Hi, I want us to build a six-axis hexapod motion platform for driving and flight-training centres. They bolt on their own seat rig or light cabin, up to 500 kg, and run it a few hours a day indoors on a concrete floor. We'd sell six a year. Build cost should stay near €90,000, bought parts included. We're a small welding and machining shop: lathe and mill both take about 1 m, and our stock is flats, bars, plate and tube, with no rolled beams.

From mid-height, one axis at a time, it needs ±500 mm in surge, sway and heave, ±15° in roll and pitch, and ±18° in yaw. Speeds are 500 mm/s and 25°/s, with 0.6 g in the three straight directions. The sites have 200 V three-phase and can feed 42 kW of drives. The machine must stand inside a 7.2 m circle and stay under 3.5 m at the top of its travel, not counting the customer's cabin. Parked, the floor that carries the seat may be no higher than 1.3 m, because trainees walk up to it by a short stair.

If the power drops, it has to stay where it is. Overnight, and whenever somebody works under it, it must not depend on power or brakes at all. It travels by ordinary lorry, so no load may be wider than 2.55 m, and the site crane lifts 1 t. The control cabinet and the fence are a separate job, but plan the cables up to them.

---

## What the legs must do

I put the middle of each pair of lower joints 2620 mm from the centre, with the two joints 400 mm apart and 240 mm up. The upper pairs lie 1730 mm out, 430 mm apart and 1722 mm up when parked. A parked leg is then 2465 mm long. Mid-height is 510 mm higher, so full downward heave ends 10 mm above the parked height.

Yaw sets the stroke. At ±18° the legs measure 2454 to 3204 mm, which is −11 to +739 mm from parked. I give them −60 to +790 mm.

Yaw also sets the speed: 1743 × 2628 × sin 66.6° × 0.436 / 3204 = 572 mm/s.

I estimate 2.15 t of moving mass: 1.3 t of frame and deck, 0.5 t of payload, the rest rods and swivels. Parked, each leg carries 2150 × 9.81 / 6 / 0.601 = 5.8 kN. Heave at 0.6 g raises that to 9.4 kN. For sideways acceleration I allow 14 kN, an estimate still to be tested.

## Choices that shape the machine

| Question | Taken | Rejected, and why |
|---|---|---|
| Leg drive | servo motor and ball screw | Hydraulic: 14 kN at 10 MPa needs 1400 mm²; near the top of heave at 500 mm/s all six legs extend at 392 mm/s. That takes 3.3 l/s, or 33 kW of oil. With 30 % lost in pump and valves it needs 47 kW; the site feeds 42 kW, so accumulators would have to be added. |
| Motor position | in line, at the leg's foot | Beside the leg: 32 kg some 160 mm off the axis can twist it by 50 N m, and a belt drive must be added. In line costs length, which the 7.2 m circle allows. |
| Seat floor | deck hung from the frame | On top of the frame it would be 2.1 m up, against 1.3 m allowed. |
| Parking support | three loose stands | Fixed stands would be 10 mm below the deck at full downward heave, where 1° of tilt lowers the deck over a stand by 24 mm. |

## Screw, motor and brake

The screw is 50 × 20, coupled straight to a 7 kW motor rated at 33 N m, with 80 N m peak and 3000 rpm at most.

- **20 mm lead:** 572 mm/s is 1720 rpm, and the parked load takes 5.8 × 20 / (2π × 0.9) = 21 N m.
- **10 mm lead:** 3430 rpm, too fast for the motor.
- **40 mm lead:** 41 N m just to stand still, above the rating.

The 44 N m spring brake holds the parked load, about 19 N m without friction, more than twice over.

Two 60° angular-contact bearings take the thrust. It then passes round the motor through a 200 mm square housing. The rod, taken alone as a pinned column over 3255 mm, buckles at about 320 kN; the motor's peak gives 22 kN.

## Why each leg has a key and a swivel

Two universal joints and a slide give five freedoms, but a leg needs six. A swivel on two taper roller bearings adds the last one. It cannot hold the screw's torque, so a key along the tube stops the carrier from turning.

At full stroke the carrier's guide band and the rod's bush are only 200 mm apart between centres. I estimate 6.5 kN of side force on the 120 mm bush, or 0.6 MPa.

Inductive sensors warn 30 mm before each end of the stroke and trigger a stop 5 mm beyond it. Shock absorbers then act 10 mm below the stroke, and a polyurethane buffer 12 mm above it.

## Twelve joints alike

Each joint has a one-piece cross on four 32007 taper roller bearings. Every yoke is two halves that slide on from the sides, so the cross needs no split.

The lower leg leans up to 44° out of the plane square to its bracket's trunnions. At peak thrust 22 × sin 44° = 15 kN pushes one ear sideways, and the taper bearings' own thrust raises that to about 18 kN. The ear is 90 × 34 mm at its root, 110 mm below the trunnion: 18,000 × 110 / (90 × 34² / 6) = 114 MPa, against the 305 MPa or so at which normalised C45 of this thickness yields. Fatigue at the 5 mm root fillet has still to be worked out.

## A frame from flats that fits a lorry

With no rolled beams in stock, I weld 175 × 175 H sections from 8 mm flanges and 6 mm webs. Three posts hang from the middles of the long sides. Deck and payload at 1.6 g give 4.7 kN a post; I take 6 kN for an off-centre load. That pull alone puts about 20 MPa on the long beam at its post-bolt holes. Cross beams meet the long sides beside the posts.

The frame measures 3365 mm from a nose to the far side, so one nose is bolted on through splice straps. Without it the rest is 2440 mm wide.

## Pieces, materials and processes

Six machines a year pay for jigs, not for patterns or dies. The cost aim therefore settles on cut plate and bar, with one leg design and one joint design throughout.

| Pieces | Material | Process, and what it asks |
|---|---|---|
| Frame and post beams, deck webs and ribs | S235 | sawn flats with straight mitres; bolt holes drilled after welding |
| Deck flanges, panels, post caps | S235 | laser-cut |
| Base plates, bracket feet and faces, joint pads | S355 | laser-cut; yoke seats on the faces milled after welding |
| Upper brackets | S355 | milled from flat bar |
| Yoke halves | C45 | flame-cut, milled |
| Crosses | 42CrMo4 | flame-cut, trunnions turned and ground |
| Bearing covers, heads | C45 | turned |
| Motor housings | S235 | sawn square tube, window milled |
| Tube, sleeve, head flange | S355 | welded, then honed as one bore with end faces ground square to it |
| Rod, carrier, spindle | S355 | welded, ground true, rod chromed |
| Guide key; bush; screw-tip steady | brass; phosphor bronze; acetal | sawn; turned; turned |
| Swivel housings | aluminium 6061-T6 | turned |
| Junction boxes | DC01 | folded, corners welded |

The rod is 1227 mm long, too long for our lathe to thread, so its ends are welded on. Grinding and chroming it, and honing the 1128 mm tube, must go to an outside shop. The frame won't go on the mill. Its joint pads are not faced, and the joint centres are surveyed instead.

Motors, screws, bearings, couplings, seals, shock absorbers, sensors and plugs are bought.

## Cables

Power and encoder plugs enter through a window in the motor housing. The cables arch to the floor with slack for the leg's swing. Power cables end in couplers on the floor for the cabinet's leads. Encoder and sensor cables go to a junction box on each floor plate, separate from the motor circuits.

## Assembly and parking

1. Anchor the floor plates, stand the deck on its parking stands, splice the frame and bolt it to the posts.
2. Build each leg on the bench and bring it in from the side.
3. Survey the joints, ream brackets and plates together, and drive the dowels.

Before a run the drives lift the deck slightly, the brakes close, and the stands are drawn out sideways. At 15 kg each, one person can carry them. The frame must then sink slowly until all six lower warning sensors switch, 50 mm below the parked height. A forgotten stand makes that impossible, and no run is released.

For service, grease nipples serve the joints, swivel and rod bush. The ball nut is greased through a plugged port in the tube.

## Check against the brief

| Target | Verdict |
|---|---|
| 500 kg payload | not shown: the posts' pull takes 20 of S235's 235 MPa, but the legs' forces on the frame and fatigue at its welds must be worked out before the load test |
| ±500 mm; ±15°; ±18° | met, one axis at a time; 49 mm of stroke is left at the worse end |
| 500 mm/s, 25°/s | met: 572 mm/s needed, 700 available |
| 0.6 g | to be tested; I expect up to 75 N m of the motor's 80, so the leg forces in the worst pose must be worked out first |
| 200 V, 42 kW | not shown: six motors of 7 kW use it up exactly, and losses at full output come on top; the mains draw with short peaks must be worked out, and capped by the cabinet |
| 7.2 m circle | met: 6.5 m over the floor plates' corners |
| Under 3.5 m | met: 3.13 m over the splice bolts |
| Seat floor at 1.3 m | height met: 1.144 m; walking on to it not met: the frame's beams pass 2100 − 175 − 1144 = 781 mm above it on every side, so trainees would have to crawl in. The frame needs a gap with nothing over it, as a beam that leaves 2 m of headroom would be at 1144 + 2000 + 510 + 500 = 4154 mm at full heave; its strength and weight must then be worked out again, with the motors' load at 0.6 g |
| Stays put without power | holding met: 10 kN at the far corners asks 32 N m of a 44 N m brake; stopping from full speed to be tested |
| Parked without power or brakes | met for the weight, which the stands carry; while they are put in or drawn out only the brakes hold it, so nobody may go under, and each stand needs a drawbar long enough to move it from outside the frame, and a floor pad that is fixed down and bevelled, so that the stand slides up its 12 mm; the bar's length and pull are to be tried with a stand; a sideways push on the stands is to be tested |
| 2.55 m on the road | met: 2.44 m |
| 1 t crane | met: the frame is the heaviest lift, about 0.7 t (about 520 kg of beams, 163 kg of pads, the rest straps and bolts) |
| €90,000 | not costed; direct drive, repeated joints and welded flats serve it, but bought parts, outside work and our hours must be added up before release |
| A few hours a day, on concrete | not shown: the life of screws, bearings and welds depends on the buyer's hours and typical runs, the anchors' hold on his floor; both must be asked, and life and hold then worked out |

Three weak spots stay open. The far corners of the workspace ask about 10 kN of a leg, above its 9 kN continuous rating, so the cabinet's controller must limit the time spent there. Neighbouring yokes pass each other with an estimated 4.6 mm at the closest, to be checked on the first machine. The 200 mm guide span at full stroke speeds up bush wear, which must be worked out for the buyer's hours.

The model that follows still shows the closed frame, and stands without drawbars on loose pads. I hold back its release for both: trainees must be able to walk in, and nobody should have to reach under a deck that hangs on its brakes.

design.py (build123d, millimetres) builds the pieces and their assembly, and ends with product, the parts list, where each made piece names the folder of its shop programs. Its other words: bodies: what moves as one, the first standing still; joins: how the copies of a body hold; joints: a tree, each at 0 in the pose drawn; loops: pins that close a linkage; couples: gears, screws, belts and cables; cables: drawn only; order: each copy with the way it comes from, and how far; show: about six seconds of the product at work; stands: false if it is held, hung or bolted down; mounted: what a wall, door or bench holds; carries: the load of its use; yearly: how many are made in a year; spec: the ratings, loads, sizes and flows of such a product; drives: what moves each axis; tools: tool points with their payload; tolerances: datums, sizes and fits that matter, by piece. Part 1 of 3:

FILE: design.py
"""Six-axis electric motion base: six ball-screw cylinders between twelve universal joints carry a hexagonal frame with a hung deck."""
import math

from build123d import *


def sin(a):
    return math.sin(math.radians(a))


def cos(a):
    return math.cos(math.radians(a))


def tan(a):
    return math.tan(math.radians(a))


# ---------------------------------------------------------------- Layout
PLATES, NOSES = (300, 60, 180), (0, 120, 240)  # bearings of the floor plates and posts, and of the frame's noses
BASE_R, BASE_HALF, BASE_Z = 2620, 200, 240  # lower joint centres: out, aside, up
TOP_R, TOP_HALF = 1730, 215  # upper joint centres
LEG = 2465  # from joint to joint, parked
LEG_RUN = math.hypot(BASE_R - TOP_R * cos(60) - TOP_HALF * sin(60), TOP_R * sin(60) - TOP_HALF * cos(60) - BASE_HALF)
TOP_Z = BASE_Z + math.sqrt(LEG**2 - LEG_RUN**2)
STROKE = (-60, 790)  # from the parked length
NEUTRAL = 510  # working height above the parked one
CLEAR = {4: 4.5, 5: 5.5, 6: 6.6, 10: 11, 12: 13.5, 16: 17.5, 20: 22}  # ISO 273 clearance holes
PITCH = {3: 0.5, 4: 0.7, 5: 0.8, 6: 1, 8: 1.25, 10: 1.5, 12: 1.75, 16: 2, 20: 2.5}
FIT, CLOSE_FIT = 0.12, 0.04  # play of a spigot in its seat: one that only holds a piece in place, one that lines up bearings or guides
SHAFT_GRIP, BORE_GRIP, SLIDING = 0.03, 0.04, 0.02  # bearing seats: interference of n6 and of P7, play of g6
LEAD_IN = 1  # chamfer of bores, spigots and turned edges
SIX = range(0, 360, 60)

# ---------------------------------------------------------------- Floor plates and lower brackets (x outward from the lower joints, y along the pair)
FLOOR_X, FLOOR_HALF, FLOOR_T = (-670, 530), 775, 6
BASE_X, BASE_W_HALF, BASE_T = (-120, 440), 580, 20
BASE_TOP = FLOOR_T + BASE_T
BASE_ANCHORS = [(x, y) for x in (-70, 390) for y in (-520, 0, 520)]
FLOOR_ANCHORS = [(-600, -700), (-600, 700)]
FOOT_X, FOOT_Y, FOOT_T = (-45, 275), (-190, 240), 20
FOOT_SCREWS = [*[(x, 205) for x in range(-15, 246, 65)], (245, 50), (245, -128), (-15, -128)]
FOOT_DOWELS, DOWEL, DOWEL_L = [(82, 205), (245, -40)], 12, 35
BRACKET_TILT = 45
FACE_W, FACE_L, FACE_T = 300, 200, 24
GUSSET_T = 20
GUSSET = [(-20, 0), (240, 0), (240, 120), (195, 170), (150, 170)]

# ---------------------------------------------------------------- Universal joint (origin at its centre, the eye on +x, the foot below)
YOKE_H, YOKE_FOOT, YOKE_HALF, YOKE_CORNER = 135, 25, 75, 15
EAR_IN, EAR_OUT, EAR_R = 62, 96, 45
EAR_ROOT, EAR_SIDE_ROOT = 5, 10.5  # fillets inside the ear and beside it
YOKE_SCREW, YOKE_THREAD = (45, 63), 12
SPIGOT, SPIGOT_H, RECESS_H = 100, 4, 5  # two yoke halves share one spigot
TRUNNION, EYE, JOINT_BEARING_T, JOINT_CUP_T = 35, 62, 18, 14  # taper roller bearing 32007
SEAL_LAND, JOINT_SEAL_W = 45, 8  # shaft seal 45 x 62 x 8
SHOULDER, CROSS_TIP = 72, 89
HUB, HUB_T, HUB_ARM, HUB_ROOT = 40, 50, 26, 10  # the cross's middle
GREASE_WAY, NIPPLE_THREAD = 8, 9
CUP_BACK, SHIM = SHOULDER + JOINT_BEARING_T, (EYE - 0.2, 50, 1)  # DIN 988 50 x 62, chosen for the bearings' preload
COVER_AT, COVER_FACE, COVER_RELIEF, COVER_EDGE = CUP_BACK + SHIM[2], EAR_OUT + 6, (50, 1.5), 0.5
COVER_PCD, COVER_THREAD = 76, 12
EYE_PLUG, PLUG_PROUD = (30, 12, 17, 7), 1  # DIN 906: thread, length, socket, its depth; a dial gauge reads the trunnion's end play through the hole
YOKE_SCREWS = [(i * YOKE_SCREW[0], j * YOKE_SCREW[1]) for i in (1, -1) for j in (1, -1)]

# ---------------------------------------------------------------- Cylinder (stations along the leg from the lower joint; +x faces the neighbouring leg)
END_PLATE, END_T = 215, 24
HOUSING, HOUSING_WALL, HOUSING_R, HOUSING_L = 200, 6, 16, 367
HOUSING_AT = YOKE_H + END_T
WINDOW, WINDOW_R, WINDOW_AT = (110, 300), 20, 185
FLANGE, FLANGE_T, FLANGE_R, FLANGE_SCREW = 250, 19, 10, 109
FLANGE_SCREWS = [(i * FLANGE_SCREW, j * FLANGE_SCREW) for i in (1, -1) for j in (1, -1)]
MOTOR_AT, MOTOR_PLATE_T, MOTOR_PLATE_SEAT = HOUSING_AT + HOUSING_L + FLANGE_T, 20, 3
MOTOR, MOTOR_EAR, MOTOR_PILOT, MOTOR_PCD, SHAFT, SHAFT_L = 180, 20, 114.3, 200, 35, 79  # 180 mm servo flange
MOTOR_STACK, MOTOR_BRAKE, MOTOR_ENCODER = 210, (160, 275), (110, 325)
POWER_SOCKET, ENCODER_SOCKET, SOCKET_X, PLUG_TAIL = (40, -243), (20, -300), 90, 40  # diameter, place along the motor; a plug is its diameter and the tail long
CORNERS = (45, 135, 225, 315)
COUPLING, COUPLING_HUB, COUPLING_GAP, JAW_L = 80, 45, 24, 21  # jaw coupling size 38
KEY_W, KEY_H, KEY_L, KEY_DEEP, KEY_AT = 10, 8, 32, 5, 22  # DIN 6885 A
BELL, BELL_BORE, BELL_PCD = 216, 180, 198
BELL_AT, BLOCK_AT, SLEEVE_AT = MOTOR_AT + MOTOR_PLATE_T - MOTOR_PLATE_SEAT, 745, 770
BELL_SHAPE = [(BELL, BLOCK_AT - BELL_AT)], [(BELL_BORE, BLOCK_AT - BELL_AT)]
ACCESS, ACCESS_AT = 22, 595  # for the coupling's clamp screw
JOURNAL, THRUST, THRUST_W = 40, 90, 20  # ball screw support bearings 40 x 90 x 20
THRUST_AT = SLEEVE_AT - 2 * THRUST_W
HEAD_AT, TUBE_SHORT = 1900, 1  # the tube runs through sleeve and head flange, so that one honed bore centres bearing block, carrier and head
TUBE, TUBE_WALL, TUBE_AT, TUBE_L = 140, 10, SLEEVE_AT + TUBE_SHORT, HEAD_AT - SLEEVE_AT - 2 * TUBE_SHORT
TUBE_BORE = TUBE - 2 * TUBE_WALL + 0.1  # H8: the cylinder tube is honed once more after welding
TUBE_SEAT, TUBE_MOUTH = TUBE + 0.2, (0.4, 1.5)  # the mouth leads the guide band in
BLOCK_FOOT, PILOT_H = 718, 8
BLOCK_SHAPE = ([(130, BLOCK_AT - PILOT_H - BLOCK_FOOT), (BELL_BORE - FIT, BLOCK_AT - BLOCK_FOOT), (BELL, SLEEVE_AT - BLOCK_FOOT), (TUBE_BORE - CLOSE_FIT, SLEEVE_AT + PILOT_H - BLOCK_FOOT)],
               [(76, THRUST_AT - BLOCK_FOOT), (THRUST, SLEEVE_AT + PILOT_H - BLOCK_FOOT)])
ABUTMENT, ABUTMENT_L = 57, 14  # the screw's collar, on which the support bearings' inner rings bear all round
RETAINER_H, RETAINER_PCD, RETAINER_GAP = 15, 105, 0.5
RETAINER_SHAPE = [(THRUST - 0.2, PILOT_H + RETAINER_GAP), (118, RETAINER_H)], [(76, 3), (ABUTMENT + 2, RETAINER_H)]  # its nose clamps the outer rings before its flange seats
SLEEVE, SLEEVE_L, SLEEVE_FLANGE_T = 175, 165, 20
SLEEVE_SHAPE = [(BELL, SLEEVE_FLANGE_T), (SLEEVE, SLEEVE_L - 10), (160, SLEEVE_L)], [(TUBE_SEAT, SLEEVE_L)]
SCREW, LEAD, THREAD_L, TIP, TIP_L = 50, 20, 1120, 25, 18
TIP_SHOULDER, TIP_STEP = 31, 6  # it touches the tip bearing's inner ring only
TIP_AT = SLEEVE_AT + ABUTMENT_L + THREAD_L + TIP_STEP
DRIVE_AT = MOTOR_AT + SHAFT_L + COUPLING_GAP
LOCKNUT, LOCKNUT_H, LOCK_THREAD = 58, 22, 30  # M40 x 1.5
NUT_AT, NUT_BODY, NUT_L, NUT_FLANGE, NUT_FLANGE_T, NUT_FLATS, NUT_BOSS, NUT_PCD = 938, 75, 100, 110, 16, 85, 10, 93  # DIN 69051 nut
NUT_PILOT, NUT_RELIEF = 20, 0.3  # beyond its pilot the nut's body is thinner
NUT_SCREWS = (15, 45, 135, 165, 195, 225, 315, 345)  # DIN 69051-5, hole pattern 2
ROD, ROD_BORE = 90, 75  # cylinder tube, bought with its bore honed to H8; the steady slides in it
ROD_GROUND = ROD - 0.1  # 90 f7 with its chrome
ROD_VENT, ROD_VENT_AT = 10, 80  # the hollow rod breathes past the nut
CARRIER, CARRIER_L, CARRIER_PILOT = 119, 70, 35
CARRIER_SHAPE = [(CARRIER, CARRIER_L)], [(NUT_BODY, CARRIER_PILOT), (ROD, CARRIER_L)]
CARRIER_VENT, CARRIER_VENT_PCD, CARRIER_VENTS = 10, 104, (255, 270, 285)  # air passes the carrier
BAND_SEAT, BAND_T, BAND_W, BAND_AT = 117, 1.5, 25, 10
GUIDE_W, GUIDE_H, GUIDE_AT, GUIDE_L, GUIDE_PLAY = 16, 10, 830, 975, 0.2  # the key that stops the carrier turning
GUIDE_BACK = math.sqrt(TUBE_BORE**2 - GUIDE_W**2) / 2
GUIDE_SCREWS, GUIDE_SINK, GUIDE_ACCESS = range(GUIDE_AT + 20, GUIDE_AT + GUIDE_L, 185), 0.4, 16  # the first screw is reached through the sleeve
GUIDE_SLOT = 48  # floor of the carrier's slot, from the axis
STEADY_SEAT, STEADY_W, STEADY_VENTS = 47, 12, (6, 61)  # bearing 6005
STEADY_L, STEADY_FLOOR = 22, 4
STEADY_SHAPE = [(ROD_BORE - 0.2, STEADY_L)], [(41, STEADY_FLOOR), (STEADY_SEAT - 2 * BORE_GRIP, STEADY_L)]
STEADY_CLIP_T, STEADY_GROOVE, STEADY_SLOT = 1.75, 49.5, 1.85  # DIN 472 47 x 1.75
FOOT_BUFFER = (78, ABUTMENT + 2, 12)  # met 55 below the stroke, when the shock absorbers are nearly home
HEAD_BUFFER, HEAD_CRUSH = (118, 94, 80), 56  # met 12 above the stroke; the nut is still on its thread when it is crushed
SENSOR_D, SENSOR_L, SENSOR_IN, SENSOR_WELL = 12, 36, 61, 25  # the lower two stand in wells of the sleeve, which take a socket
OVERTRAVEL, WARNING = 7, 35  # the outer sensors see the carrier 5 beyond the stroke, the inner ones 30 before its end
LOW_SENSOR, HIGH_SENSOR = NUT_AT + STROKE[0] - OVERTRAVEL, NUT_AT + CARRIER_L + STROKE[1] + OVERTRAVEL
SENSORS = [(30, LOW_SENSOR), (30, LOW_SENSOR + WARNING), (0, HIGH_SENSOR - WARNING), (0, HIGH_SENSOR)]  # angle, station
SPLITTER, SPLITTER_AT, SPLITTER_SCREW = (18, 30, 70), 1190, 22
BREATHER, BREATHER_WAY, BREATHER_AT = 20, 16, (210, 820)  # below the carrier's lowest working place
PORT_AT, PORT_PLUG = NUT_AT - NUT_FLANGE_T / 2 + 100, (20, 10, 10, 5)  # DIN 906; at a stroke of 100 a grease gun's coupler reaches the nut's nipple through the port
TIES, TIE_W, TIE_T = (1080, 1330, 1560), 7.6, 1.5
HEAD_FLANGE_T, HEAD_PCD = 65, 158
HEAD_SPIGOT, BARREL, BARREL_L, HEAD_NOSE, HEAD_L = 10, 176, 40, 130, 130
HEAD_FLANGE_SHAPE = [(184, 35), (BARREL, HEAD_FLANGE_T)], [(TUBE_SEAT, HEAD_FLANGE_T)]
BUSH, BUSH_L, WIPER_W, NIPPLE_AT = 100, 120, 7, 100  # along the head; the bush is flush with the spigot, and backs the buffer with it
HEAD_SHAPE = [(TUBE_BORE - CLOSE_FIT, HEAD_SPIGOT), (BARREL, HEAD_SPIGOT + BARREL_L), (HEAD_NOSE - 0.4, HEAD_L)], [(BUSH, BUSH_L), (ROD + 2, HEAD_L - WIPER_W), (BUSH, HEAD_L)]
BUSH_GRIP, BUSH_BORE = 0.09, ROD + 0.1  # pressing it in closes the bore by up to 0.08
BUSH_SHAPE = [(BUSH + BUSH_GRIP, BUSH_L)], [(BUSH_BORE, BUSH_L)]
COLLAR, COLLAR_T, COLLAR_FLATS = 270, 25, 266
COLLAR_AT = HEAD_AT + BARREL_L
SHOCK, SHOCK_PCD, SHOCK_BACK, SHOCK_BODY, SHOCK_STROKE, SHOCK_BUTTON = 33, 215, 30, 115, 50, 15
SHOCK_TIP = SHOCK_BODY + SHOCK_STROKE + SHOCK_BUTTON  # from the collar's front face; the striker meets it 10 below the stroke
TOP_FLANGE, TOP_FLANGE_T, SWIVEL_PCD, SWIVEL_PILOT = 270, 25, 160, 120
SWIVEL, STRIKER, SWIVEL_L = 200, 240, 90
SWIVEL_SCREWS, SWIVEL_NIPPLE = range(30, 360, 60), (0, 80)  # the nipple's grease passes both bearings and leaves under the seal's lip
SWIVEL_AT = LEG - YOKE_H - TOP_FLANGE_T - SWIVEL_L
SPINDLE, SWIVEL_SEAT, SWIVEL_BEARING_T, SWIVEL_CUP_T, SWIVEL_RIB, SWIVEL_RIB_AT = 50, 80, 20, 15.5, 10, 44  # taper roller bearings 32010
SWIVEL_LAND, SWIVEL_SEAL, SWIVEL_SEAL_W = 80, 100, 10
SWIVEL_SHAPE = ([(STRIKER, 20), (SWIVEL, SWIVEL_L), (SWIVEL_PILOT - FIT, SWIVEL_L + SPIGOT_H)],
                [(SWIVEL_SEAL, SWIVEL_SEAL_W), (86, 26), (SWIVEL_SEAT - BORE_GRIP, SWIVEL_RIB_AT), (72, SWIVEL_RIB_AT + SWIVEL_RIB), (SWIVEL_SEAT - BORE_GRIP, SWIVEL_L + SPIGOT_H)])
TOP_FLANGE_SHAPE = [(TOP_FLANGE, TOP_FLANGE_T)], [(SWIVEL_PILOT, RECESS_H), (0, TOP_FLANGE_T - RECESS_H), (SPIGOT, TOP_FLANGE_T)]
SPINDLE_PLUG, SPINDLE_COLLAR, SPINDLE_THREAD = 25, 15, 16
SPINDLE_AT = SWIVEL_AT - SPINDLE_COLLAR - SPINDLE_PLUG
SPINDLE_SHOULDER = SPINDLE_PLUG + SPINDLE_COLLAR + SWIVEL_RIB_AT - SWIVEL_BEARING_T
SPINDLE_NUT = SPINDLE_SHOULDER + 2 * SWIVEL_BEARING_T + SWIVEL_RIB
SPINDLE_SHAPE = [(ROD_BORE - 0.1, SPINDLE_PLUG), (ROD - 1, SPINDLE_PLUG + SPINDLE_COLLAR - 2), (SWIVEL_LAND, SPINDLE_SHOULDER - 5), (60, SPINDLE_SHOULDER), (SPINDLE - SLIDING, SPINDLE_NUT + SPINDLE_THREAD)], []  # both cones slide on; the locknut sets their preload
SPINDLE_RELIEF = (47.5, 4)
SPINDLE_BEVEL = [(ROD_BORE / 2 + 1, SPINDLE_PLUG), ((ROD - 1) / 2, SPINDLE_PLUG + 9)]  # for a butt weld through the rod's whole wall, with the plug as backing
ROD_AT = NUT_AT + CARRIER_PILOT
ROD_L = SPINDLE_AT + SPINDLE_PLUG - ROD_AT  # welded to carrier and spindle, as it is too long to thread on the lathe

# ---------------------------------------------------------------- Frame, posts, deck and parking legs
BEAM_H, BEAM_W, BEAM_T, WEB_T, LIGHT_W = 175, 175, 8, 6, 100  # H sections welded from flats
WEB_H = BEAM_H - 2 * BEAM_T
FRAME_TOP, DECK_TOP = 2100, 1140
FRAME_Z, DECK_Z = FRAME_TOP - BEAM_H / 2, DECK_TOP - BEAM_H / 2
LONG_R, NOSE_R, CROSS_R = 1350, 1840, 720  # centre lines of the beams
TIE_R = 1590
SPLICE_AT, SPLICE_GAP = 330, 4  # one nose comes off for the road
STRAP_L, STRAP_HOLES, GAUGE = 300, (-110, -35, 35, 110), 50
FISH, FISH_HOLES, FISH_ROW = (220, 120, 8), (-80, -30, 30, 80), 30
POST_BOLT, CAP, CAP_T = 45, 195, 15
DOUBLER = (80, 15)  # over each post, on both sides of the web, it takes the bolts' pull off the thin flange
PAYLOAD_HOLES, NOSE_HOLES = (700, 980), (-250, 250)  # for M16: lifting eyes, then a cabin's feet, which stand 25 high to clear the splices
PAD, PAD_R = (960, 360, 20), 1720
WEDGE_TILT, WEDGE_HALF, WEDGE_Y, WEDGE_EAR, WEDGE_EAR_T, WEDGE_CORNER = 35, 106, (10, 150), 150, 22, 10
WEDGE_ROOM = FRAME_TOP - BEAM_H - PAD[2] - TOP_Z
WEDGE_SCREWS = [(x, y) for x in (-129, 129) for y in (35, 125)]
WEDGE_DOWELS = [(x, sum(WEDGE_Y) / 2) for x in (-129, 129)]
POST_L = FRAME_TOP - BEAM_H - CAP_T - DECK_TOP
DECK_R, DECK_W, DECK_NOSE, DECK_NOSE_HALF = 700, 125, 1450, 140
LOAD_R, LOAD_HOLES, JOIST_HOLES, JOIST_GAUGE = 665, (-600, -200, 200, 600), (-300, 300), 28  # for M16: a load is bolted through the panels to the deck's beams
RIB_AT = (BEAM_H - BEAM_T) / 2  # a rib under each flange of a post
JOIST_R = -100
PANEL_R, PANEL_NOSE, PANEL_T = 745, 1240, 4
STAND, STAND_WALL, STAND_R, STAND_PLATE = 100, 4, 8, (250, 150, 12)
STAND_DRAIN, STAND_DRAW = 14, 2000  # a parking leg stays on the floor; before a run it is drawn out sideways, beyond the reach of deck and cylinders
FORK, FORK_PLAY, FORK_MOUTH, FORK_BOLT = (280, 200, 12), 2, 10, (110, 75)  # under each corner of the deck it takes the top of a parking leg, and can't lift it
FORK_BOLTS = [(i * FORK_BOLT[0], j * FORK_BOLT[1]) for i in (-1, 1) for j in (-1, 1)]
PACKER = (420, 260, 12)
STAND_L = DECK_TOP - BEAM_H - STAND_PLATE[2] - PACKER[2]

# ---------------------------------------------------------------- Junction box
BOX_AT, BOX, BOX_T, BOX_BEND = (-540, -395), (160, 230, 75), 1.5, 1.5
BOX_LAP, LID_ROOM, LID_RIM = 0.1, 2.5, 12  # gap of the lapped corners before welding; the lid's rim goes round the box
GASKET_W, GASKET_T, GASKET_SET = 7, 3, 2  # the pillars stop the lid when its gasket is squeezed by a third
BOX_PILLARS = [(x, y) for x in (-66, 66) for y in (-104, 104)]
PORT_Z, SIGNAL_PORT = 42, 16
ENCODER_PORTS, SENSOR_PORTS = (-46, 46), (-17, 17)
BOARD, BOARD_HOLES, BOARD_Z = (90, 76, 1.6), [(x, y) for x in (-40, 40) for y in (-33, 33)], 8
HEADER_X, HEADER_H = 35, 7  # the board's plugs
TRUNK_EARTH, LID_EARTH = (-35, -100), (-30, 61)  # a screw for the trunk's earth, and one at each end of the lid's wire
LUG, LUG_T, LUG_L, LUG_BARREL, TOOTHED_T = 10, 0.8, 15, 6, 0.6  # ring terminal and toothed washer for M5
POWER_D, ENCODER_D, SENSOR_CABLE_D, LEAD_D, EARTH_D = 16, 9, 7, 4, 4  # cables
COIL_AT, COIL_R = (40, -1130), 230  # spare cable on the floor
COUPLER, COUPLER_L, COUPLER_AT = 50, 110, {-1: (-220, -830, 180), 1: (-790, 420, 270)}  # where each side's power cable ends on the floor: x, y, heading


# ================================================================ Sketches and features that several pieces share
LOW = (Align.CENTER, Align.CENTER, Align.MIN)
HIGH = (Align.CENTER, Align.CENTER, Align.MAX)


def circle_of(pcd, angles=SIX):
    return [(pcd / 2 * cos(a), pcd / 2 * sin(a)) for a in angles]


def lathe_corners(outside, bore=(), edge=LEAD_IN):
    """Half section (radius, z) of a turned piece with its edges chamfered. outside, bore: steps (diameter, up to z) from z = 0."""
    def chain(steps):
        return [(d / 2, z) for (d, to), start in zip(steps, [0] + [s[1] for s in steps]) for z in (start, to)]
    ring, points = chain(outside) + chain(bore or [(0, outside[-1][1])])[::-1], []
    for a, b, c in zip(ring[-1:] + ring, ring, ring[1:] + ring[:1]):
        if b[0] and edge and (b[0] - a[0]) * (c[1] - b[1]) > (b[1] - a[1]) * (c[0] - b[0]):
            cut = min(edge, math.dist(a, b) / 2, math.dist(b, c) / 2)
            points += [tuple(v + (u - v) * cut / math.dist(p, b) for u, v in zip(p, b)) for p in (a, c)]
        else:
            points.append(b)
    return [p for p, q in zip(points, points[1:] + points[:1]) if math.dist(p, q) > 1e-6]


def outline(points, plane=Plane.XY):
    area = sum(a[0] * b[1] - a[1] * b[0] for a, b in zip(points, [*points[1:], points[0]]))
    with BuildSketch(plane) as sketch:
        Polygon(*(points if area > 0 else points[::-1]), align=None)
    return sketch.sketch


def section(outside, bore=(), edge=LEAD_IN):
    return outline(lathe_corners(outside, bore, edge), Plane.XZ)


def hexagon(flats, z=0):
    with BuildSketch(Plane.XY.offset(z)) as sketch:
        RegularPolygon(flats / 2, 6, major_radius=False)
    return sketch.sketch


def blind_depth(d, thread):
    """How deep the tap drill goes for that length of thread."""
    return thread + 3 * PITCH[d]


def tapped(d, thread):
    """A blind tapped hole from z = 0 downward, with the tap drill's point."""
    core, deep = (d - PITCH[d]) / 2, blind_depth(d, thread)
    with BuildPart() as hole:
        revolve(outline([(0, 0), (d / 2, 0), (d / 2, -thread), (core, -thread), (core, -deep), (0, -deep - core / tan(59))], Plane.XZ), Axis.Z)
    return hole.part


def recess():
    """The seat of a yoke's spigot, from z = 0 downward."""
    r = SPIGOT / 2
    with BuildPart() as seat:
        revolve(outline([(0, 0), (r + LEAD_IN, 0), (r, -LEAD_IN), (r, -RECESS_H), (0, -RECESS_H)], Plane.XZ), Axis.Z)
    return seat.part


def at(points, z=0, flip=False):
    return [Location((x, y, z), (180 * flip, 0, 0)) for x, y in points]


def radial(angle, r, z):
    """A place on a round wall, with its z pointing outward."""
    return Plane(origin=(r * cos(angle), r * sin(angle), z), x_dir=(0, 0, 1), z_dir=(cos(angle), sin(angle), 0)).location


def plate(xs, ys, thick, corner, holes=()):
    """A rectangular plate on z = 0; holes: (diameter, places)."""
    with BuildPart() as part:
        with BuildSketch():
            with Locations((sum(xs) / 2, sum(ys) / 2)):
                RectangleRounded(xs[1] - xs[0], ys[1] - ys[0], corner)
            for d, places in holes:
                with Locations(*places):
                    Circle(d / 2, mode=Mode.SUBTRACT)
        extrude(amount=thick)
    return part.part


def about(size):
    return -size / 2, size / 2


def ring(outer, inner, thick):
    with BuildPart() as part:
        with BuildSketch():
            Circle(outer / 2)
            Circle(inner / 2, mode=Mode.SUBTRACT)
        extrude(amount=thick)
    return part.part


def box_tube(size, wall, corner, length):
    with BuildPart() as part:
        with BuildSketch():
            RectangleRounded(size, size, corner)
            RectangleRounded(size - 2 * wall, size - 2 * wall, corner - wall, mode=Mode.SUBTRACT)
        extrude(amount=length)
    return part.part


# ================================================================ Base
BRACKET_SCREWS = [(x, s * (BASE_HALF + y)) for s in (-1, 1) for x, y in FOOT_SCREWS]
BRACKET_DOWELS = [(x, s * (BASE_HALF + y)) for s in (-1, 1) for x, y in FOOT_DOWELS]
BOX_HOLES = [*BOX_PILLARS, TRUNK_EARTH, LID_EARTH]
BOX_SCREWS = [(BOX_AT[0] + x, BOX_AT[1] + y) for x, y in BOX_HOLES]


def make_floor_plate():
    """It is open under the brackets' screws, so that they can't bottom."""
    return plate(FLOOR_X, about(2 * FLOOR_HALF), FLOOR_T, 20, [(CLEAR[20], BASE_ANCHORS + FLOOR_ANCHORS + BRACKET_SCREWS), (5, BOX_SCREWS)])


def make_base_plate():
    return plate(BASE_X, about(2 * BASE_W_HALF), BASE_T, 10, [(CLEAR[20], BASE_ANCHORS), (16, BRACKET_SCREWS), (DOWEL, BRACKET_DOWELS)])


def make_bracket_foot():
    return plate(FOOT_X, FOOT_Y, FOOT_T, 10, [(CLEAR[16], FOOT_SCREWS), (DOWEL, FOOT_DOWELS)])


def yoke_plate(width, length, thick, corner, hole):
    """A plate with a yoke's seat in its upper face."""
    with BuildPart() as part:
        add(plate(about(width), about(length), thick, corner, [(hole, YOKE_SCREWS)]))
        with Locations((0, 0, thick)):
            add(recess(), mode=Mode.SUBTRACT)
    return part.part


def make_bracket_face():
    return yoke_plate(FACE_W, FACE_L, FACE_T, 2, YOKE_THREAD)


def make_gusset():
    with BuildPart() as gusset:
        extrude(outline(GUSSET), GUSSET_T)
    return gusset.part


# ================================================================ Universal joint
YOKE_FLOOR = YOKE_FOOT - YOKE_H
COVER_SCREWS = circle_of(COVER_PCD, CORNERS)


def yoke_half(hole):
    bottom = -YOKE_H - SPIGOT_H
    with BuildPart() as yoke:
        with BuildSketch(Plane.YZ) as front:  # foot and round-topped ear, seen along the eye
            with Locations((0, -YOKE_H)):
                Rectangle(2 * YOKE_HALF, YOKE_FOOT, align=(Align.CENTER, Align.MIN))
                Rectangle(2 * EAR_R, YOKE_H, align=(Align.CENTER, Align.MIN))
            Circle(EAR_R)
            fillet([v for v in front.vertices() if abs(v.Y - YOKE_FLOOR) < 0.01 and abs(v.X) < YOKE_HALF - 1], EAR_SIDE_ROOT)
        extrude(amount=EAR_OUT)
        with BuildSketch(Plane.XZ):  # the throat
            with Locations((EAR_IN, YOKE_FLOOR)):
                RectangleRounded(2 * EAR_IN, 2 * YOKE_H, EAR_ROOT, align=(Align.MAX, Align.MIN))
        extrude(amount=YOKE_H, both=True, mode=Mode.SUBTRACT)
        with BuildSketch(Plane.XY.offset(bottom)):  # the foot's corners
            RectangleRounded(2 * EAR_OUT, 2 * YOKE_HALF, YOKE_CORNER)
        extrude(amount=2 * YOKE_H, mode=Mode.INTERSECT)
        r = (SPIGOT - CLOSE_FIT) / 2
        revolve(outline([(0, -YOKE_H), (r, -YOKE_H), (r, bottom + LEAD_IN), (r - LEAD_IN, bottom), (0, bottom)], Plane.YZ), Axis((0, 0, 0), (0, 0, -1)), 180)
        r = EYE / 2  # H7: the cup slides, so that the cover can press it home
        eye = [(EAR_IN, 0), (EAR_IN, r + LEAD_IN), (EAR_IN + LEAD_IN, r), (EAR_OUT - LEAD_IN / 2, r), (EAR_OUT, r + LEAD_IN / 2), (EAR_OUT, 0)]
        revolve(outline(eye), Axis.X, mode=Mode.SUBTRACT)
        with Locations(*[radial(0, EAR_OUT, 0) * p for p in at(COVER_SCREWS)]):
            add(tapped(6, COVER_THREAD), mode=Mode.SUBTRACT)
        with Locations(*at(YOKE_SCREWS[:2], YOKE_FLOOR)):
            Hole(hole / 2)
    return yoke.part


def make_yoke_half():
    """Of a joint's first yoke, which is screwed down from the front."""
    return yoke_half(CLEAR[YOKE_THREAD])


def make_tapped_yoke_half():
    """Of the yoke that closes a joint: its screws come from behind, where the first yoke is not in the driver's way."""
    return yoke_half(YOKE_THREAD)


TRUNNION_SHAPE = [(SEAL_LAND, SHOULDER), (TRUNNION + SHAFT_GRIP, CROSS_TIP)]


def make_cross():
    with BuildPart() as cross:
        with BuildSketch() as middle:
            Rectangle(2 * HUB, 2 * HUB_ARM)
            Rectangle(2 * HUB_ARM, 2 * HUB)
            fillet([v for v in middle.vertices() if max(abs(v.X), abs(v.Y)) < HUB - 1], HUB_ROOT)
        extrude(amount=HUB_T / 2, both=True)
        with BuildPart(mode=Mode.PRIVATE) as trunnion:
            revolve(section(TRUNNION_SHAPE), Axis.Z)
        with Locations(*[radial(a, 0, 0) for a in (0, 90, 180, 270)]):
            add(trunnion.part)
        with Locations(radial(0, 0, 0), radial(90, 0, 0)):  # grease ways to the four bearings
            Cylinder(GREASE_WAY / 2, 2 * CROSS_TIP, mode=Mode.SUBTRACT)
        Cylinder(3.5, HUB_T, align=LOW, mode=Mode.SUBTRACT)
        with Locations((0, 0, HUB_T / 2)):
            Hole(4, NIPPLE_THREAD)  # M8 x 1 for the nipple
    return cross.part


COVER_T = COVER_FACE - COVER_AT
COVER_SHAPE = [(EYE - FIT, EAR_OUT - COVER_AT), (2 * EAR_R, COVER_T)], [COVER_RELIEF, (EYE_PLUG[0] - 1.5, COVER_T)]


def make_bearing_cover():
    """Its flange is screwed tight to the ear, and its nose presses on shim and cup."""
    with BuildPart() as cover:
        revolve(section(*COVER_SHAPE, COVER_EDGE), Axis.Z)
        Hole(EYE_PLUG[0] / 2)  # M30 x 1.5
        with Locations(*COVER_SCREWS):
            Hole(CLEAR[6] / 2)
    return cover.part


# ================================================================ Cylinder
def make_end_plate():
    return yoke_plate(END_PLATE, END_PLATE, END_T, HOUSING_R, CLEAR[YOKE_THREAD])


def make_motor_housing():
    with BuildPart() as housing:
        add(box_tube(HOUSING, HOUSING_WALL, HOUSING_R, HOUSING_L))
        with BuildSketch(Plane.YZ):  # the window lets the motor's plugs in and its heat out
            with Locations((0, WINDOW_AT)):
                RectangleRounded(*WINDOW, WINDOW_R)
        extrude(amount=HOUSING, mode=Mode.SUBTRACT)
    return housing.part


def make_housing_flange():
    with BuildPart() as flange:
        add(plate(about(FLANGE), about(FLANGE), FLANGE_T, FLANGE_R, [(12, FLANGE_SCREWS)]))
        with BuildSketch():
            RectangleRounded(HOUSING - 2 * HOUSING_WALL, HOUSING - 2 * HOUSING_WALL, HOUSING_R - HOUSING_WALL)
        extrude(amount=FLANGE_T, mode=Mode.SUBTRACT)
    return flange.part


COUNTERBORE = (18, 11)  # for M10 cap screws
MOTOR_SCREWS = circle_of(MOTOR_PCD, CORNERS)


def make_motor_plate():
    with BuildPart() as part:
        add(plate(about(FLANGE), about(FLANGE), MOTOR_PLATE_T, FLANGE_R, [(CLEAR[12], FLANGE_SCREWS), (12, MOTOR_SCREWS), (MOTOR_PILOT, [(0, 0)])]))
        with Locations((0, 0, MOTOR_PLATE_T)):
            Hole((BELL + FIT) / 2, MOTOR_PLATE_SEAT)
        circles = part.edges().filter_by(GeomType.CIRCLE)
        chamfer([e for e in circles if e.radius > 50 and e.arc_center.Z in (0, MOTOR_PLATE_T)], LEAD_IN / 2)
        with Locations(*at(circle_of(BELL_PCD), 0, flip=True)):
            CounterBoreHole(CLEAR[10] / 2, COUNTERBORE[0] / 2, COUNTERBORE[1])
    return part.part


BELL_THREAD = 22


def make_coupling_housing():
    with BuildPart() as bell:
        revolve(section(*BELL_SHAPE), Axis.Z)
        with Locations(*at(circle_of(BELL_PCD), 0, flip=True), *at(circle_of(BELL_PCD), BLOCK_AT - BELL_AT)):
            add(tapped(10, BELL_THREAD), mode=Mode.SUBTRACT)
        with Locations(radial(90, 0, ACCESS_AT - BELL_AT)):
            Cylinder(ACCESS / 2, BELL, align=LOW, mode=Mode.SUBTRACT)
    return bell.part


RETAINER_THREAD = 15


def make_bearing_block():
    with BuildPart() as block:
        revolve(section(*BLOCK_SHAPE), Axis.Z)
        with Locations(*circle_of(BELL_PCD)):
            Hole(CLEAR[10] / 2)
        with Locations(*at(circle_of(RETAINER_PCD), SLEEVE_AT + PILOT_H - BLOCK_FOOT)):
            add(tapped(6, RETAINER_THREAD), mode=Mode.SUBTRACT)
    return block.part


def make_retainer():
    with BuildPart() as retainer:
        revolve(section(*RETAINER_SHAPE), Axis.Z)
        with Locations(*circle_of(RETAINER_PCD)):
            Hole(CLEAR[6] / 2)
    return retainer.part


SLEEVE_WELLS = [*[(SENSOR_WELL, *place) for place in SENSORS[:2]], (GUIDE_ACCESS, 90, GUIDE_SCREWS[0])]


def make_sleeve():
    with BuildPart() as sleeve:
        revolve(section(*SLEEVE_SHAPE), Axis.Z)
        with Locations(*circle_of(BELL_PCD)):
            Hole(CLEAR[10] / 2)
        for d, angle, station in (*SLEEVE_WELLS, (BREATHER, *BREATHER_AT)):
            with Locations(radial(angle, SLEEVE / 2, station - SLEEVE_AT)):
                Hole(d / 2, SLEEVE / 4)
    return sleeve.part


SPLITTER_SCREWS = (SPLITTER_AT - SPLITTER_SCREW, SPLITTER_AT + SPLITTER_SCREW)
GUIDE_HEAD = 13.44 + 2 * GUIDE_SINK  # countersink for ISO 10642 M6


def make_tube():
    with BuildPart() as tube:
        add(ring(TUBE, TUBE_BORE, TUBE_L))
        Cone(TUBE_BORE / 2 + TUBE_MOUTH[0], TUBE_BORE / 2, TUBE_MOUTH[1], align=LOW, mode=Mode.SUBTRACT)
        for d, places in ((SENSOR_D, SENSORS), (BREATHER_WAY, [BREATHER_AT]), (4, [(0, s) for s in SPLITTER_SCREWS]), (PORT_PLUG[0], [(270, PORT_AT)])):
            with Locations(*[radial(angle, TUBE / 2, s - TUBE_AT) for angle, s in places]):
                Hole(d / 2, TUBE / 4)
        with Locations(*[radial(90, TUBE / 2, s - TUBE_AT) for s in GUIDE_SCREWS]):
            CounterSinkHole(CLEAR[6] / 2, GUIDE_HEAD / 2, TUBE / 4, 90)
    return tube.part


def make_guide_key():
    with BuildPart() as key:
        Box(GUIDE_W, GUIDE_H, GUIDE_L, align=LOW)
        with Locations(*[radial(90, GUIDE_H / 2, s - GUIDE_AT) for s in GUIDE_SCREWS]):
            Hole(3)
    return key.part


HEAD_THREAD = 17


def make_head_flange():
    with BuildPart() as flange:
        revolve(section(*HEAD_FLANGE_SHAPE), Axis.Z)
        with Locations(*at(circle_of(HEAD_PCD), HEAD_FLANGE_T)):
            add(tapped(10, HEAD_THREAD), mode=Mode.SUBTRACT)
    return flange.part


def make_head():
    with BuildPart() as head:
        revolve(section(*HEAD_SHAPE), Axis.Z)
        with Locations(*circle_of(HEAD_PCD)):
            Hole(CLEAR[10] / 2)
        with Locations(radial(270, HEAD_NOSE / 2, NIPPLE_AT)):
            Hole(4, HEAD_NOSE / 4)  # M8 x 1 for the grease nipple
    return head.part


def make_guide_bush():
    with BuildPart() as bush:
        revolve(section(*BUSH_SHAPE), Axis.Z)
        with Locations(radial(270, BUSH / 2 + 1, NIPPLE_AT)):
            Hole(2.5, BUSH / 4)
    return bush.part


EYE_THREAD = 19


def make_collar():
    with BuildPart() as collar:
        with BuildSketch():
            Circle(COLLAR / 2)
            Rectangle(COLLAR, COLLAR_FLATS, mode=Mode.INTERSECT)
            Circle(HEAD_NOSE / 2, mode=Mode.SUBTRACT)
        extrude(amount=COLLAR_T)
        with Locations(*circle_of(HEAD_PCD)):
            Hole(CLEAR[10] / 2)
        with Locations(*circle_of(SHOCK_PCD, CORNERS)):
            Hole(SHOCK / 2)  # M33 x 1.5
        with Locations(*[radial(a, COLLAR_FLATS / 2, COLLAR_T / 2) for a in (90, 270)]):  # the eye bolt goes in the upper one
            add(tapped(10, EYE_THREAD), mode=Mode.SUBTRACT)
    return collar.part


def make_foot_buffer():
    return ring(*FOOT_BUFFER)


CARRIER_THREAD = 17


def make_carrier():
    with BuildPart() as carrier:
        revolve(section(*CARRIER_SHAPE), Axis.Z)
        with Locations((0, 0, BAND_AT)):
            add(ring(TUBE, BAND_SEAT, BAND_W + 0.2), mode=Mode.SUBTRACT)
        with Locations((0, GUIDE_SLOT, 0)):
            Box(GUIDE_W + GUIDE_PLAY, CARRIER, CARRIER_L, align=(Align.CENTER, Align.MIN, Align.MIN), mode=Mode.SUBTRACT)
        with Locations(*at(circle_of(NUT_PCD, NUT_SCREWS), 0, flip=True)):
            add(tapped(10, CARRIER_THREAD), mode=Mode.SUBTRACT)
        with Locations(*circle_of(CARRIER_VENT_PCD, CARRIER_VENTS)):
            Hole(CARRIER_VENT / 2)
    return carrier.part


def make_rod():
    with BuildPart() as rod:
        add(ring(ROD_GROUND, ROD_BORE, ROD_L))
        with Locations(radial(0, 0, ROD_VENT_AT)):
            Cylinder(ROD_VENT / 2, 2 * ROD, mode=Mode.SUBTRACT)
    return rod.part


def make_spindle():
    with BuildPart() as spindle:
        revolve(section(*SPINDLE_SHAPE), Axis.Z)
        revolve(outline([*SPINDLE_BEVEL, (SPINDLE_BEVEL[1][0], SPINDLE_PLUG)], Plane.XZ), Axis.Z, mode=Mode.SUBTRACT)
        with Locations((0, 0, SPINDLE_NUT - SPINDLE_RELIEF[1])):  # run-out of the M50 x 1.5 thread
            add(ring(SPINDLE + 2, SPINDLE_RELIEF[0], SPINDLE_RELIEF[1]), mode=Mode.SUBTRACT)
    return spindle.part


STEADY_GROOVE_AT = STEADY_FLOOR + STEADY_W


def make_steady():
    with BuildPart() as steady:
        revolve(section(*STEADY_SHAPE), Axis.Z)
        with Locations((0, 0, STEADY_GROOVE_AT)):
            Cylinder(STEADY_GROOVE / 2, STEADY_SLOT, align=LOW, mode=Mode.SUBTRACT)
        with Locations(*circle_of(STEADY_VENTS[1])):
            Hole(STEADY_VENTS[0] / 2)
    return steady.part


SWIVEL_THREAD = 23


def make_swivel_housing():
    with BuildPart() as housing:
        revolve(section(*SWIVEL_SHAPE), Axis.Z)
        with Locations(*at(circle_of(SWIVEL_PCD, SWIVEL_SCREWS), SWIVEL_L)):
            add(tapped(10, SWIVEL_THREAD), mode=Mode.SUBTRACT)
        with Locations(radial(SWIVEL_NIPPLE[0], SWIVEL / 2, SWIVEL_NIPPLE[1])):
            Hole(3.5, SWIVEL / 2)
            Hole(4, NIPPLE_THREAD)  # M8 x 1
    return housing.part


def make_swivel_flange():
    with BuildPart() as flange:
        revolve(section(*TOP_FLANGE_SHAPE), Axis.Z)
        with Locations(*YOKE_SCREWS):
            Hole(YOKE_THREAD / 2)
        with Locations(*at(circle_of(SWIVEL_PCD, SWIVEL_SCREWS), TOP_FLANGE_T)):
            CounterBoreHole(CLEAR[10] / 2, COUNTERBORE[0] / 2, COUNTERBORE[1])
    return flange.part


# ================================================================ Frame
WEDGE_FACE = Location((0, YOKE_H * sin(WEDGE_TILT), WEDGE_ROOM - YOKE_H * cos(WEDGE_TILT)), (WEDGE_TILT, 0, 0))
WEDGE_GRIP, WEDGE_COUNTERBORE = 22, 20  # the yoke's screws go in from behind


def wedge_height(y):
    return WEDGE_FACE.position.Z + (y - WEDGE_FACE.position.Y) * tan(WEDGE_TILT)


def make_upper_bracket():
    with BuildPart() as wedge:
        add(plate(about(2 * WEDGE_EAR), WEDGE_Y, WEDGE_EAR_T, WEDGE_CORNER, [(CLEAR[16], WEDGE_SCREWS), (DOWEL, WEDGE_DOWELS)]))
        extrude(outline([(WEDGE_Y[0], 0), (WEDGE_Y[1], 0), *[(y, wedge_height(y)) for y in WEDGE_Y[::-1]]], Plane.YZ), WEDGE_HALF, both=True)
        with Locations(WEDGE_FACE):
            add(recess(), mode=Mode.SUBTRACT)
            with Locations(*at(YOKE_SCREWS, -WEDGE_GRIP)):
                Hole(CLEAR[YOKE_THREAD] / 2)
                Cylinder(WEDGE_COUNTERBORE / 2, WEDGE_ROOM, align=HIGH, mode=Mode.SUBTRACT)
    return wedge.part


def reach(r, other):
    """Half the length of a beam that lies r from the centre, between two that lie other from it at 60 degrees."""
    return (other - r * cos(60)) / sin(60)


def rows(stations, gauge):
    return [(x, y) for x in stations for y in (-gauge, gauge)]


def flat(start, end, width, height, mitres=(0, 0), holes=()):
    """A sawn flat along x, +y toward the machine's middle. Its holes go through the thin way."""
    return dict(start=start, end=end, width=width, height=height, mitres=mitres, holes=holes)


LONG_HALF, NOSE_HALF = reach(LONG_R, NOSE_R), reach(NOSE_R, LONG_R)
INNER_EDGE, INNER_WEB = LONG_R - BEAM_W / 2, LONG_R - WEB_T / 2
LONG_HOLES = rows([s * x for s in (-1, 1) for x in (POST_BOLT, *PAYLOAD_HOLES)], GAUGE)
SPLICED_FLANGE = LONG_HOLES + rows([x - SPLICE_AT for x in STRAP_HOLES], GAUGE)
SPLICED_WEB = rows([x - SPLICE_AT for x in FISH_HOLES], FISH_ROW)
CUT_START, STUB_END = -SPLICE_AT + SPLICE_GAP / 2, -SPLICE_AT - SPLICE_GAP / 2
DOUBLER_AT = (WEB_T + DOUBLER[0]) / 2
RIB_ROOT = (DECK_R + WEB_T / 2 - RIB_AT * sin(60)) / cos(60)
FLATS = {
    "Long flange": flat(*about(2 * LONG_HALF), BEAM_W, BEAM_T, (30, -30), LONG_HOLES),
    "Long web": flat(*about(2 * LONG_HALF), WEB_T, WEB_H, (30, -30)),
    "Spliced flange": flat(CUT_START, LONG_HALF, BEAM_W, BEAM_T, (0, -30), [h for h in SPLICED_FLANGE if h[0] > CUT_START]),
    "Spliced web": flat(CUT_START, LONG_HALF, WEB_T, WEB_H, (0, -30), [h for h in SPLICED_WEB if h[0] > CUT_START]),
    "Stub flange": flat(-LONG_HALF, STUB_END, BEAM_W, BEAM_T, (30, 0), [h for h in SPLICED_FLANGE if h[0] < STUB_END]),
    "Stub web": flat(-LONG_HALF, STUB_END, WEB_T, WEB_H, (30, 0), [h for h in SPLICED_WEB if h[0] < STUB_END]),
    "Nose flange": flat(*about(2 * NOSE_HALF), BEAM_W, BEAM_T, (30, -30), rows(NOSE_HOLES, GAUGE)),
    "Nose web": flat(*about(2 * NOSE_HALF), WEB_T, WEB_H, (30, -30)),
    "Cross flange": flat(*about(2 * reach(CROSS_R, INNER_EDGE)), LIGHT_W, BEAM_T, (-30, 30)),
    "Cross web": flat(*about(2 * reach(CROSS_R, INNER_WEB)), WEB_T, WEB_H, (-30, 30)),
    "Tie flange": flat(*about(2 * reach(TIE_R, INNER_EDGE)), LIGHT_W, BEAM_T, (-30, 30)),
    "Tie web": flat(*about(2 * reach(TIE_R, INNER_WEB)), WEB_T, WEB_H, (-30, 30)),
    "Post flange": flat(0, POST_L, BEAM_W, BEAM_T),
    "Post web": flat(0, POST_L, WEB_T, WEB_H),
    "Deck web": flat(*about(2 * DECK_R * tan(60)), WEB_T, WEB_H, (60, -60)),
    "Joist flange": flat(*about(2 * reach(-JOIST_R, DECK_R - DECK_W / 2)), LIGHT_W, BEAM_T, (-30, 30), rows(JOIST_HOLES, JOIST_GAUGE)),
    "Joist web": flat(*about(2 * reach(-JOIST_R, DECK_R - WEB_T / 2)), WEB_T, WEB_H, (-30, 30)),
    "Flange doubler": flat(*about(2 * reach(LONG_R - DOUBLER_AT, CROSS_R - WEB_T / 2)), *DOUBLER, (-30, 30), [(x, GAUGE - DOUBLER_AT) for x in about(2 * POST_BOLT)]),
    "Deck rib": flat(RIB_ROOT, LONG_R + BEAM_W / 2, BEAM_T, WEB_H, (-60, 0)),
}


def mitred_flat(start, end, width, height, mitres, holes):
    corners = [(x + y * tan(m), y) for x, m, ys in ((start, mitres[0], about(width)[::-1]), (end, mitres[1], about(width))) for y in ys]
    with BuildPart() as bar:
        extrude(outline(corners), height / 2, both=True)
        if holes:
            with Locations(*(at(holes) if width > height else [Location((x, 0, z), (90, 0, 0)) for x, z in holes])):
                Hole(CLEAR[16] / 2)
    return bar.part


def make_long_flange():
    return mitred_flat(**FLATS["Long flange"])


def make_long_web():
    return mitred_flat(**FLATS["Long web"])


def make_spliced_flange():
    return mitred_flat(**FLATS["Spliced flange"])


def make_spliced_web():
    return mitred_flat(**FLATS["Spliced web"])


def make_stub_flange():
    return mitred_flat(**FLATS["Stub flange"])


def make_stub_web():
    return mitred_flat(**FLATS["Stub web"])


def make_nose_flange():
    return mitred_flat(**FLATS["Nose flange"])


def make_nose_web():
    return mitred_flat(**FLATS["Nose web"])


def make_cross_flange():
    return mitred_flat(**FLATS["Cross flange"])


def make_cross_web():
    return mitred_flat(**FLATS["Cross web"])


def make_tie_flange():
    return mitred_flat(**FLATS["Tie flange"])


def make_tie_web():
    return mitred_flat(**FLATS["Tie web"])


def make_post_flange():
    return mitred_flat(**FLATS["Post flange"])


def make_post_web():
    return mitred_flat(**FLATS["Post web"])


def make_deck_web():
    return mitred_flat(**FLATS["Deck web"])


def make_joist_flange():
    return mitred_flat(**FLATS["Joist flange"])


def make_joist_web():
    return mitred_flat(**FLATS["Joist web"])


def make_flange_doubler():
    return mitred_flat(**FLATS["Flange doubler"])


def make_deck_rib():
    return mitred_flat(**FLATS["Deck rib"])


PAD_SCREWS = [(s * (TOP_HALF - y), PAD_R - TOP_R + x) for s in (-1, 1) for x, y in WEDGE_SCREWS]
PAD_DOWELS = [(s * (TOP_HALF - y), PAD_R - TOP_R + x) for s in (-1, 1) for x, y in WEDGE_DOWELS]


def make_joint_pad():
    return plate(about(PAD[0]), about(PAD[1]), PAD[2], 10, [(16, PAD_SCREWS), (DOWEL, PAD_DOWELS)])


def make_flange_strap():
    return plate(about(STRAP_L), about(BEAM_W), BEAM_T, 3, [(CLEAR[16], rows(STRAP_HOLES, GAUGE))])


def make_web_strap():
    return plate(about(FISH[0]), about(FISH[1]), FISH[2], 3, [(CLEAR[16], rows(FISH_HOLES, FISH_ROW))])


POST_BOLTS = rows(about(2 * POST_BOLT), GAUGE)


def make_post_cap():
    return plate(about(CAP), about(CAP), CAP_T, 3, [(CLEAR[16], POST_BOLTS)])


def at_corner(out, aside, s):
    """A point near the deck's corner on side s, in the coordinates of the side's beam."""
    return s * (out * sin(60) - aside * cos(60)), DECK_R - out * cos(60) - aside * sin(60)


DECK_CORNER = [((DECK_R - DECK_W / 2) / cos(60), 0), (DECK_NOSE, 0), (DECK_NOSE, DECK_NOSE_HALF), ((DECK_R + DECK_W / 2 - DECK_NOSE_HALF * sin(60)) / cos(60), DECK_NOSE_HALF)]
DECK_OUTLINE = [at_corner(*p, s) for s in (1, -1) for p in DECK_CORNER[::s]]
DECK_BOLTS = [at_corner(LONG_R + y, x, s) for s in (1, -1) for x, y in FORK_BOLTS if x > 0]
DECK_HOLES = [(x, DECK_R - LOAD_R) for x in LOAD_HOLES]


def make_deck_top_flange():
    with BuildPart() as flange:
        extrude(outline(DECK_OUTLINE), BEAM_T)
        with Locations(*DECK_HOLES):
            Hole(CLEAR[16] / 2)
    return flange.part


def make_deck_bottom_flange():
    with BuildPart() as flange:
        extrude(outline(DECK_OUTLINE), BEAM_T)
        with Locations(*DECK_BOLTS):
            Hole(CLEAR[16] / 2)
    return flange.part


PANEL_TIP = reach(PANEL_NOSE, PANEL_R)
PANEL_OUTLINE = [(PANEL_R, 0), (PANEL_R, reach(PANEL_R, PANEL_NOSE)), (PANEL_NOSE * cos(60) - PANEL_TIP * sin(60), PANEL_NOSE * sin(60) + PANEL_TIP * cos(60)), (-PANEL_NOSE, PANEL_TIP), (-PANEL_NOSE, 0)]
SIDE_HOLES = [(LOAD_R * cos(a) - s * sin(a), LOAD_R * sin(a) + s * cos(a)) for a in NOSES for s in LOAD_HOLES]
PANEL_HOLES = [(x, y) for x, y in SIDE_HOLES + [(JOIST_R + across, along) for along, across in rows(JOIST_HOLES, JOIST_GAUGE)] if y > 0]

def make_deck_panel():
    with BuildPart() as panel:
        extrude(outline(PANEL_OUTLINE), PANEL_T)
        with Locations(*PANEL_HOLES):
            Hole(CLEAR[16] / 2)
    return panel.part


def make_parking_leg():
    return box_tube(STAND, STAND_WALL, STAND_R, STAND_L)


def make_parking_plate():
    return plate(about(STAND_PLATE[0]), about(STAND_PLATE[1]), STAND_PLATE[2], 5, [(STAND_DRAIN, [(0, 0)])])


def make_parking_fork():
    seat, end = STAND / 2 + FORK_PLAY, FORK[0] / 2
    side = [(-seat, seat), (end - 2 * FORK_MOUTH, seat), (end, seat + FORK_MOUTH), (end, FORK[1] / 2), (-end, FORK[1] / 2)]
    with BuildPart() as fork:
        with BuildSketch() as sketch:
            add(outline(side + [(x, -y) for x, y in side[::-1]]))
            fillet(sketch.vertices(), 5)
        extrude(amount=FORK[2])
        with Locations(*FORK_BOLTS):
            Hole(CLEAR[16] / 2)
    return fork.part


def make_floor_pad():
    with BuildPart() as pad:
        Box(*PACKER, align=LOW)
    return pad.part


# ================================================================ Junction box
GLAND_PORTS, SOCKET_PORTS = ENCODER_PORTS + SENSOR_PORTS, (*ENCODER_PORTS, 0)
PORT_PLAY, STANDOFF_HOLE = 0.4, 4.2
BOX_EDGE = BOX_T + BOX_BEND
LID = (*[size + 2 * (LID_ROOM + BOX_T) for size in BOX[:2]], LID_RIM)
LID_HOLES = [(x, -y) for x, y in (*BOX_PILLARS, LID_EARTH)]


def tray(length, width, high):
    """A floor with four folded walls. One pair laps the ends of the other, and the corners are welded tight."""
    with BuildPart() as part:
        for plane, across, along in ((Plane.XZ, length, width), (Plane.YZ, width, length)):  # the floor, with a pair of walls each way
            with BuildSketch(plane):
                with Locations((0, high)):
                    RectangleRounded(across, 2 * high, BOX_EDGE)
                    RectangleRounded(across - 2 * BOX_T, 2 * (high - BOX_T), BOX_BEND, mode=Mode.SUBTRACT)
                    Rectangle(across, high, align=(Align.CENTER, Align.MIN), mode=Mode.SUBTRACT)
            extrude(amount=along / 2 - BOX_EDGE, both=True)
        with BuildSketch(Plane.XY.offset(BOX_EDGE)):  # above the bends the walls reach into the corners
            with GridLocations(length - BOX_T, 0, 2, 1):
                Rectangle(BOX_T, width)
            with GridLocations(0, width - BOX_T, 1, 2):
                Rectangle(length - 2 * (BOX_T + BOX_LAP), BOX_T)
        extrude(amount=high - BOX_EDGE)
    return part.part


def make_junction_box():
    """For encoders and sensors only: no motor circuit enters it."""
    with BuildPart() as box:
        add(tray(*BOX))
        for angle, places in ((180, GLAND_PORTS), (0, SOCKET_PORTS)):
            with Locations(*[Pos(0, y) * radial(angle, BOX[0] / 2, PORT_Z) for y in places]):
                Hole((SIGNAL_PORT + PORT_PLAY) / 2, BOX_EDGE)
        for d, places in ((CLEAR[5], BOX_HOLES), (STANDOFF_HOLE, BOARD_HOLES)):
            with Locations(*places):
                Hole(d / 2)
    return box.part


def make_box_lid():
    with BuildPart() as lid:
        add(tray(*LID))
        with Locations(*LID_HOLES):
            Hole(CLEAR[5] / 2)
    return lid.part


def make_lid_gasket():
    length, width = (size - 2 * BOX_EDGE for size in LID[:2])
    with BuildPart() as gasket:
        with BuildSketch():
            RectangleRounded(length, width, 1)
            RectangleRounded(length - 2 * GASKET_W, width - 2 * GASKET_W, 1, mode=Mode.SUBTRACT)
        extrude(amount=GASKET_T)
    return gasket.part


def make_sensor_board():
    return plate(about(BOARD[0]), about(BOARD[1]), BOARD[2], 2, [(3.2, BOARD_HOLES)])


# ================================================================ Bought parts
CAP_HEADS = {3: (5.5, 2.5), 4: (7, 3), 5: (8.5, 4), 6: (10, 5), 10: (16, 8), 12: (18, 10), 16: (24, 14)}  # ISO 4762: head, key
# Screws from M10 up are of class 10.9, and are tightened by torque on bare faces; those named so go in with medium thread lock.
CAP_SCREWS = {"Yoke screw": (YOKE_THREAD, 45), "Bracket screw": (16, 40), "Motor screw": (12, 35), "Flange screw": (12, 40), "Plate screw, thread lock": (10, 25), "Nut screw": (10, 30), "Swivel screw": (10, 35),
              "Sleeve screw": (10, 65), "Head screw": (10, 80), "Retainer screw": (6, 20), "Cover screw, thread lock": (6, 16), "Splitter screw": (4, 25), "Lid screw": (5, 10), "Earth screw": (5, 8),
              "Board screw": (3, 6)}
FLANGE_BOLTS = {"Frame bolt": 40, "Post bolt": 60}  # M16


def shank(d, length):
    with BuildPart() as part:
        Cylinder(d / 2, length, align=HIGH)
        chamfer(part.faces().sort_by(Axis.Z)[0].edges(), min(0.6, 0.12 * d))
    return part.part


def make_cap_screw(d, length):
    head, key = CAP_HEADS[d]
    with BuildPart() as screw:
        Cylinder(head / 2, d, align=LOW)
        chamfer(screw.faces().sort_by(Axis.Z)[-1].edges(), 0.08 * d)
        extrude(hexagon(key, d), -0.55 * d, mode=Mode.SUBTRACT)
        add(shank(d, length))
    return screw.part


def make_countersunk_screw():
    with BuildPart() as screw:
        Cone(3, 6.72, 3.72, align=HIGH)
        add(shank(6, 20))
        extrude(hexagon(4), -2.6, mode=Mode.SUBTRACT)
    return screw.part


def make_nut(d, flats, high):
    with BuildPart() as nut:
        extrude(hexagon(flats), high)
        Hole(d / 2)
    return nut.part


def make_hex_bolt():
    with BuildPart() as bolt:
        extrude(hexagon(24), 10)
        add(shank(16, 40))
    return bolt.part


def flanged_hexagon(flats, high, flange):
    with BuildPart() as head:
        extrude(hexagon(flats), high)
        revolve(outline([(0, 0), (flange / 2, 0), (flange / 2, 2.4), (flats / 2 - 1, 5), (0, 5)], Plane.XZ), Axis.Z)
    return head.part


def make_flange_bolt(length):
    with BuildPart() as bolt:
        add(flanged_hexagon(21, 14.4, 35))
        add(shank(16, length))
    return bolt.part


def make_flange_nut():
    """The teeth under its flange are left off"""
    with BuildPart() as nut:
        add(flanged_hexagon(24, 16, 34.5))
        Hole(8)
    return nut.part


def make_anchor(grip):
    """Nut, washer and stud as far as the floor; the 170 that are bonded in the concrete are left off"""
    with BuildPart() as anchor:
        Cylinder(18.5, 3, align=LOW)
        extrude(hexagon(30, 3), 18)
        with Locations((0, 0, 28)):
            add(shank(20, grip + 28))
    return anchor.part


def make_dowel():
    with BuildPart() as dowel:
        revolve(section([(DOWEL, DOWEL_L)]), Axis.Z)
    return dowel.part


def taper_cup(bore, outer, width):
    """Outer ring of a taper roller bearing, its back on z = 0."""
    race = (bore + outer) / 4 + 1.5
    with BuildPart() as cup:
        revolve(outline([(race, 0), (outer / 2 - 1, 0), (outer / 2, 1), (outer / 2, width), (race + width * tan(16), width)], Plane.XZ), Axis.Z)
    return cup.part
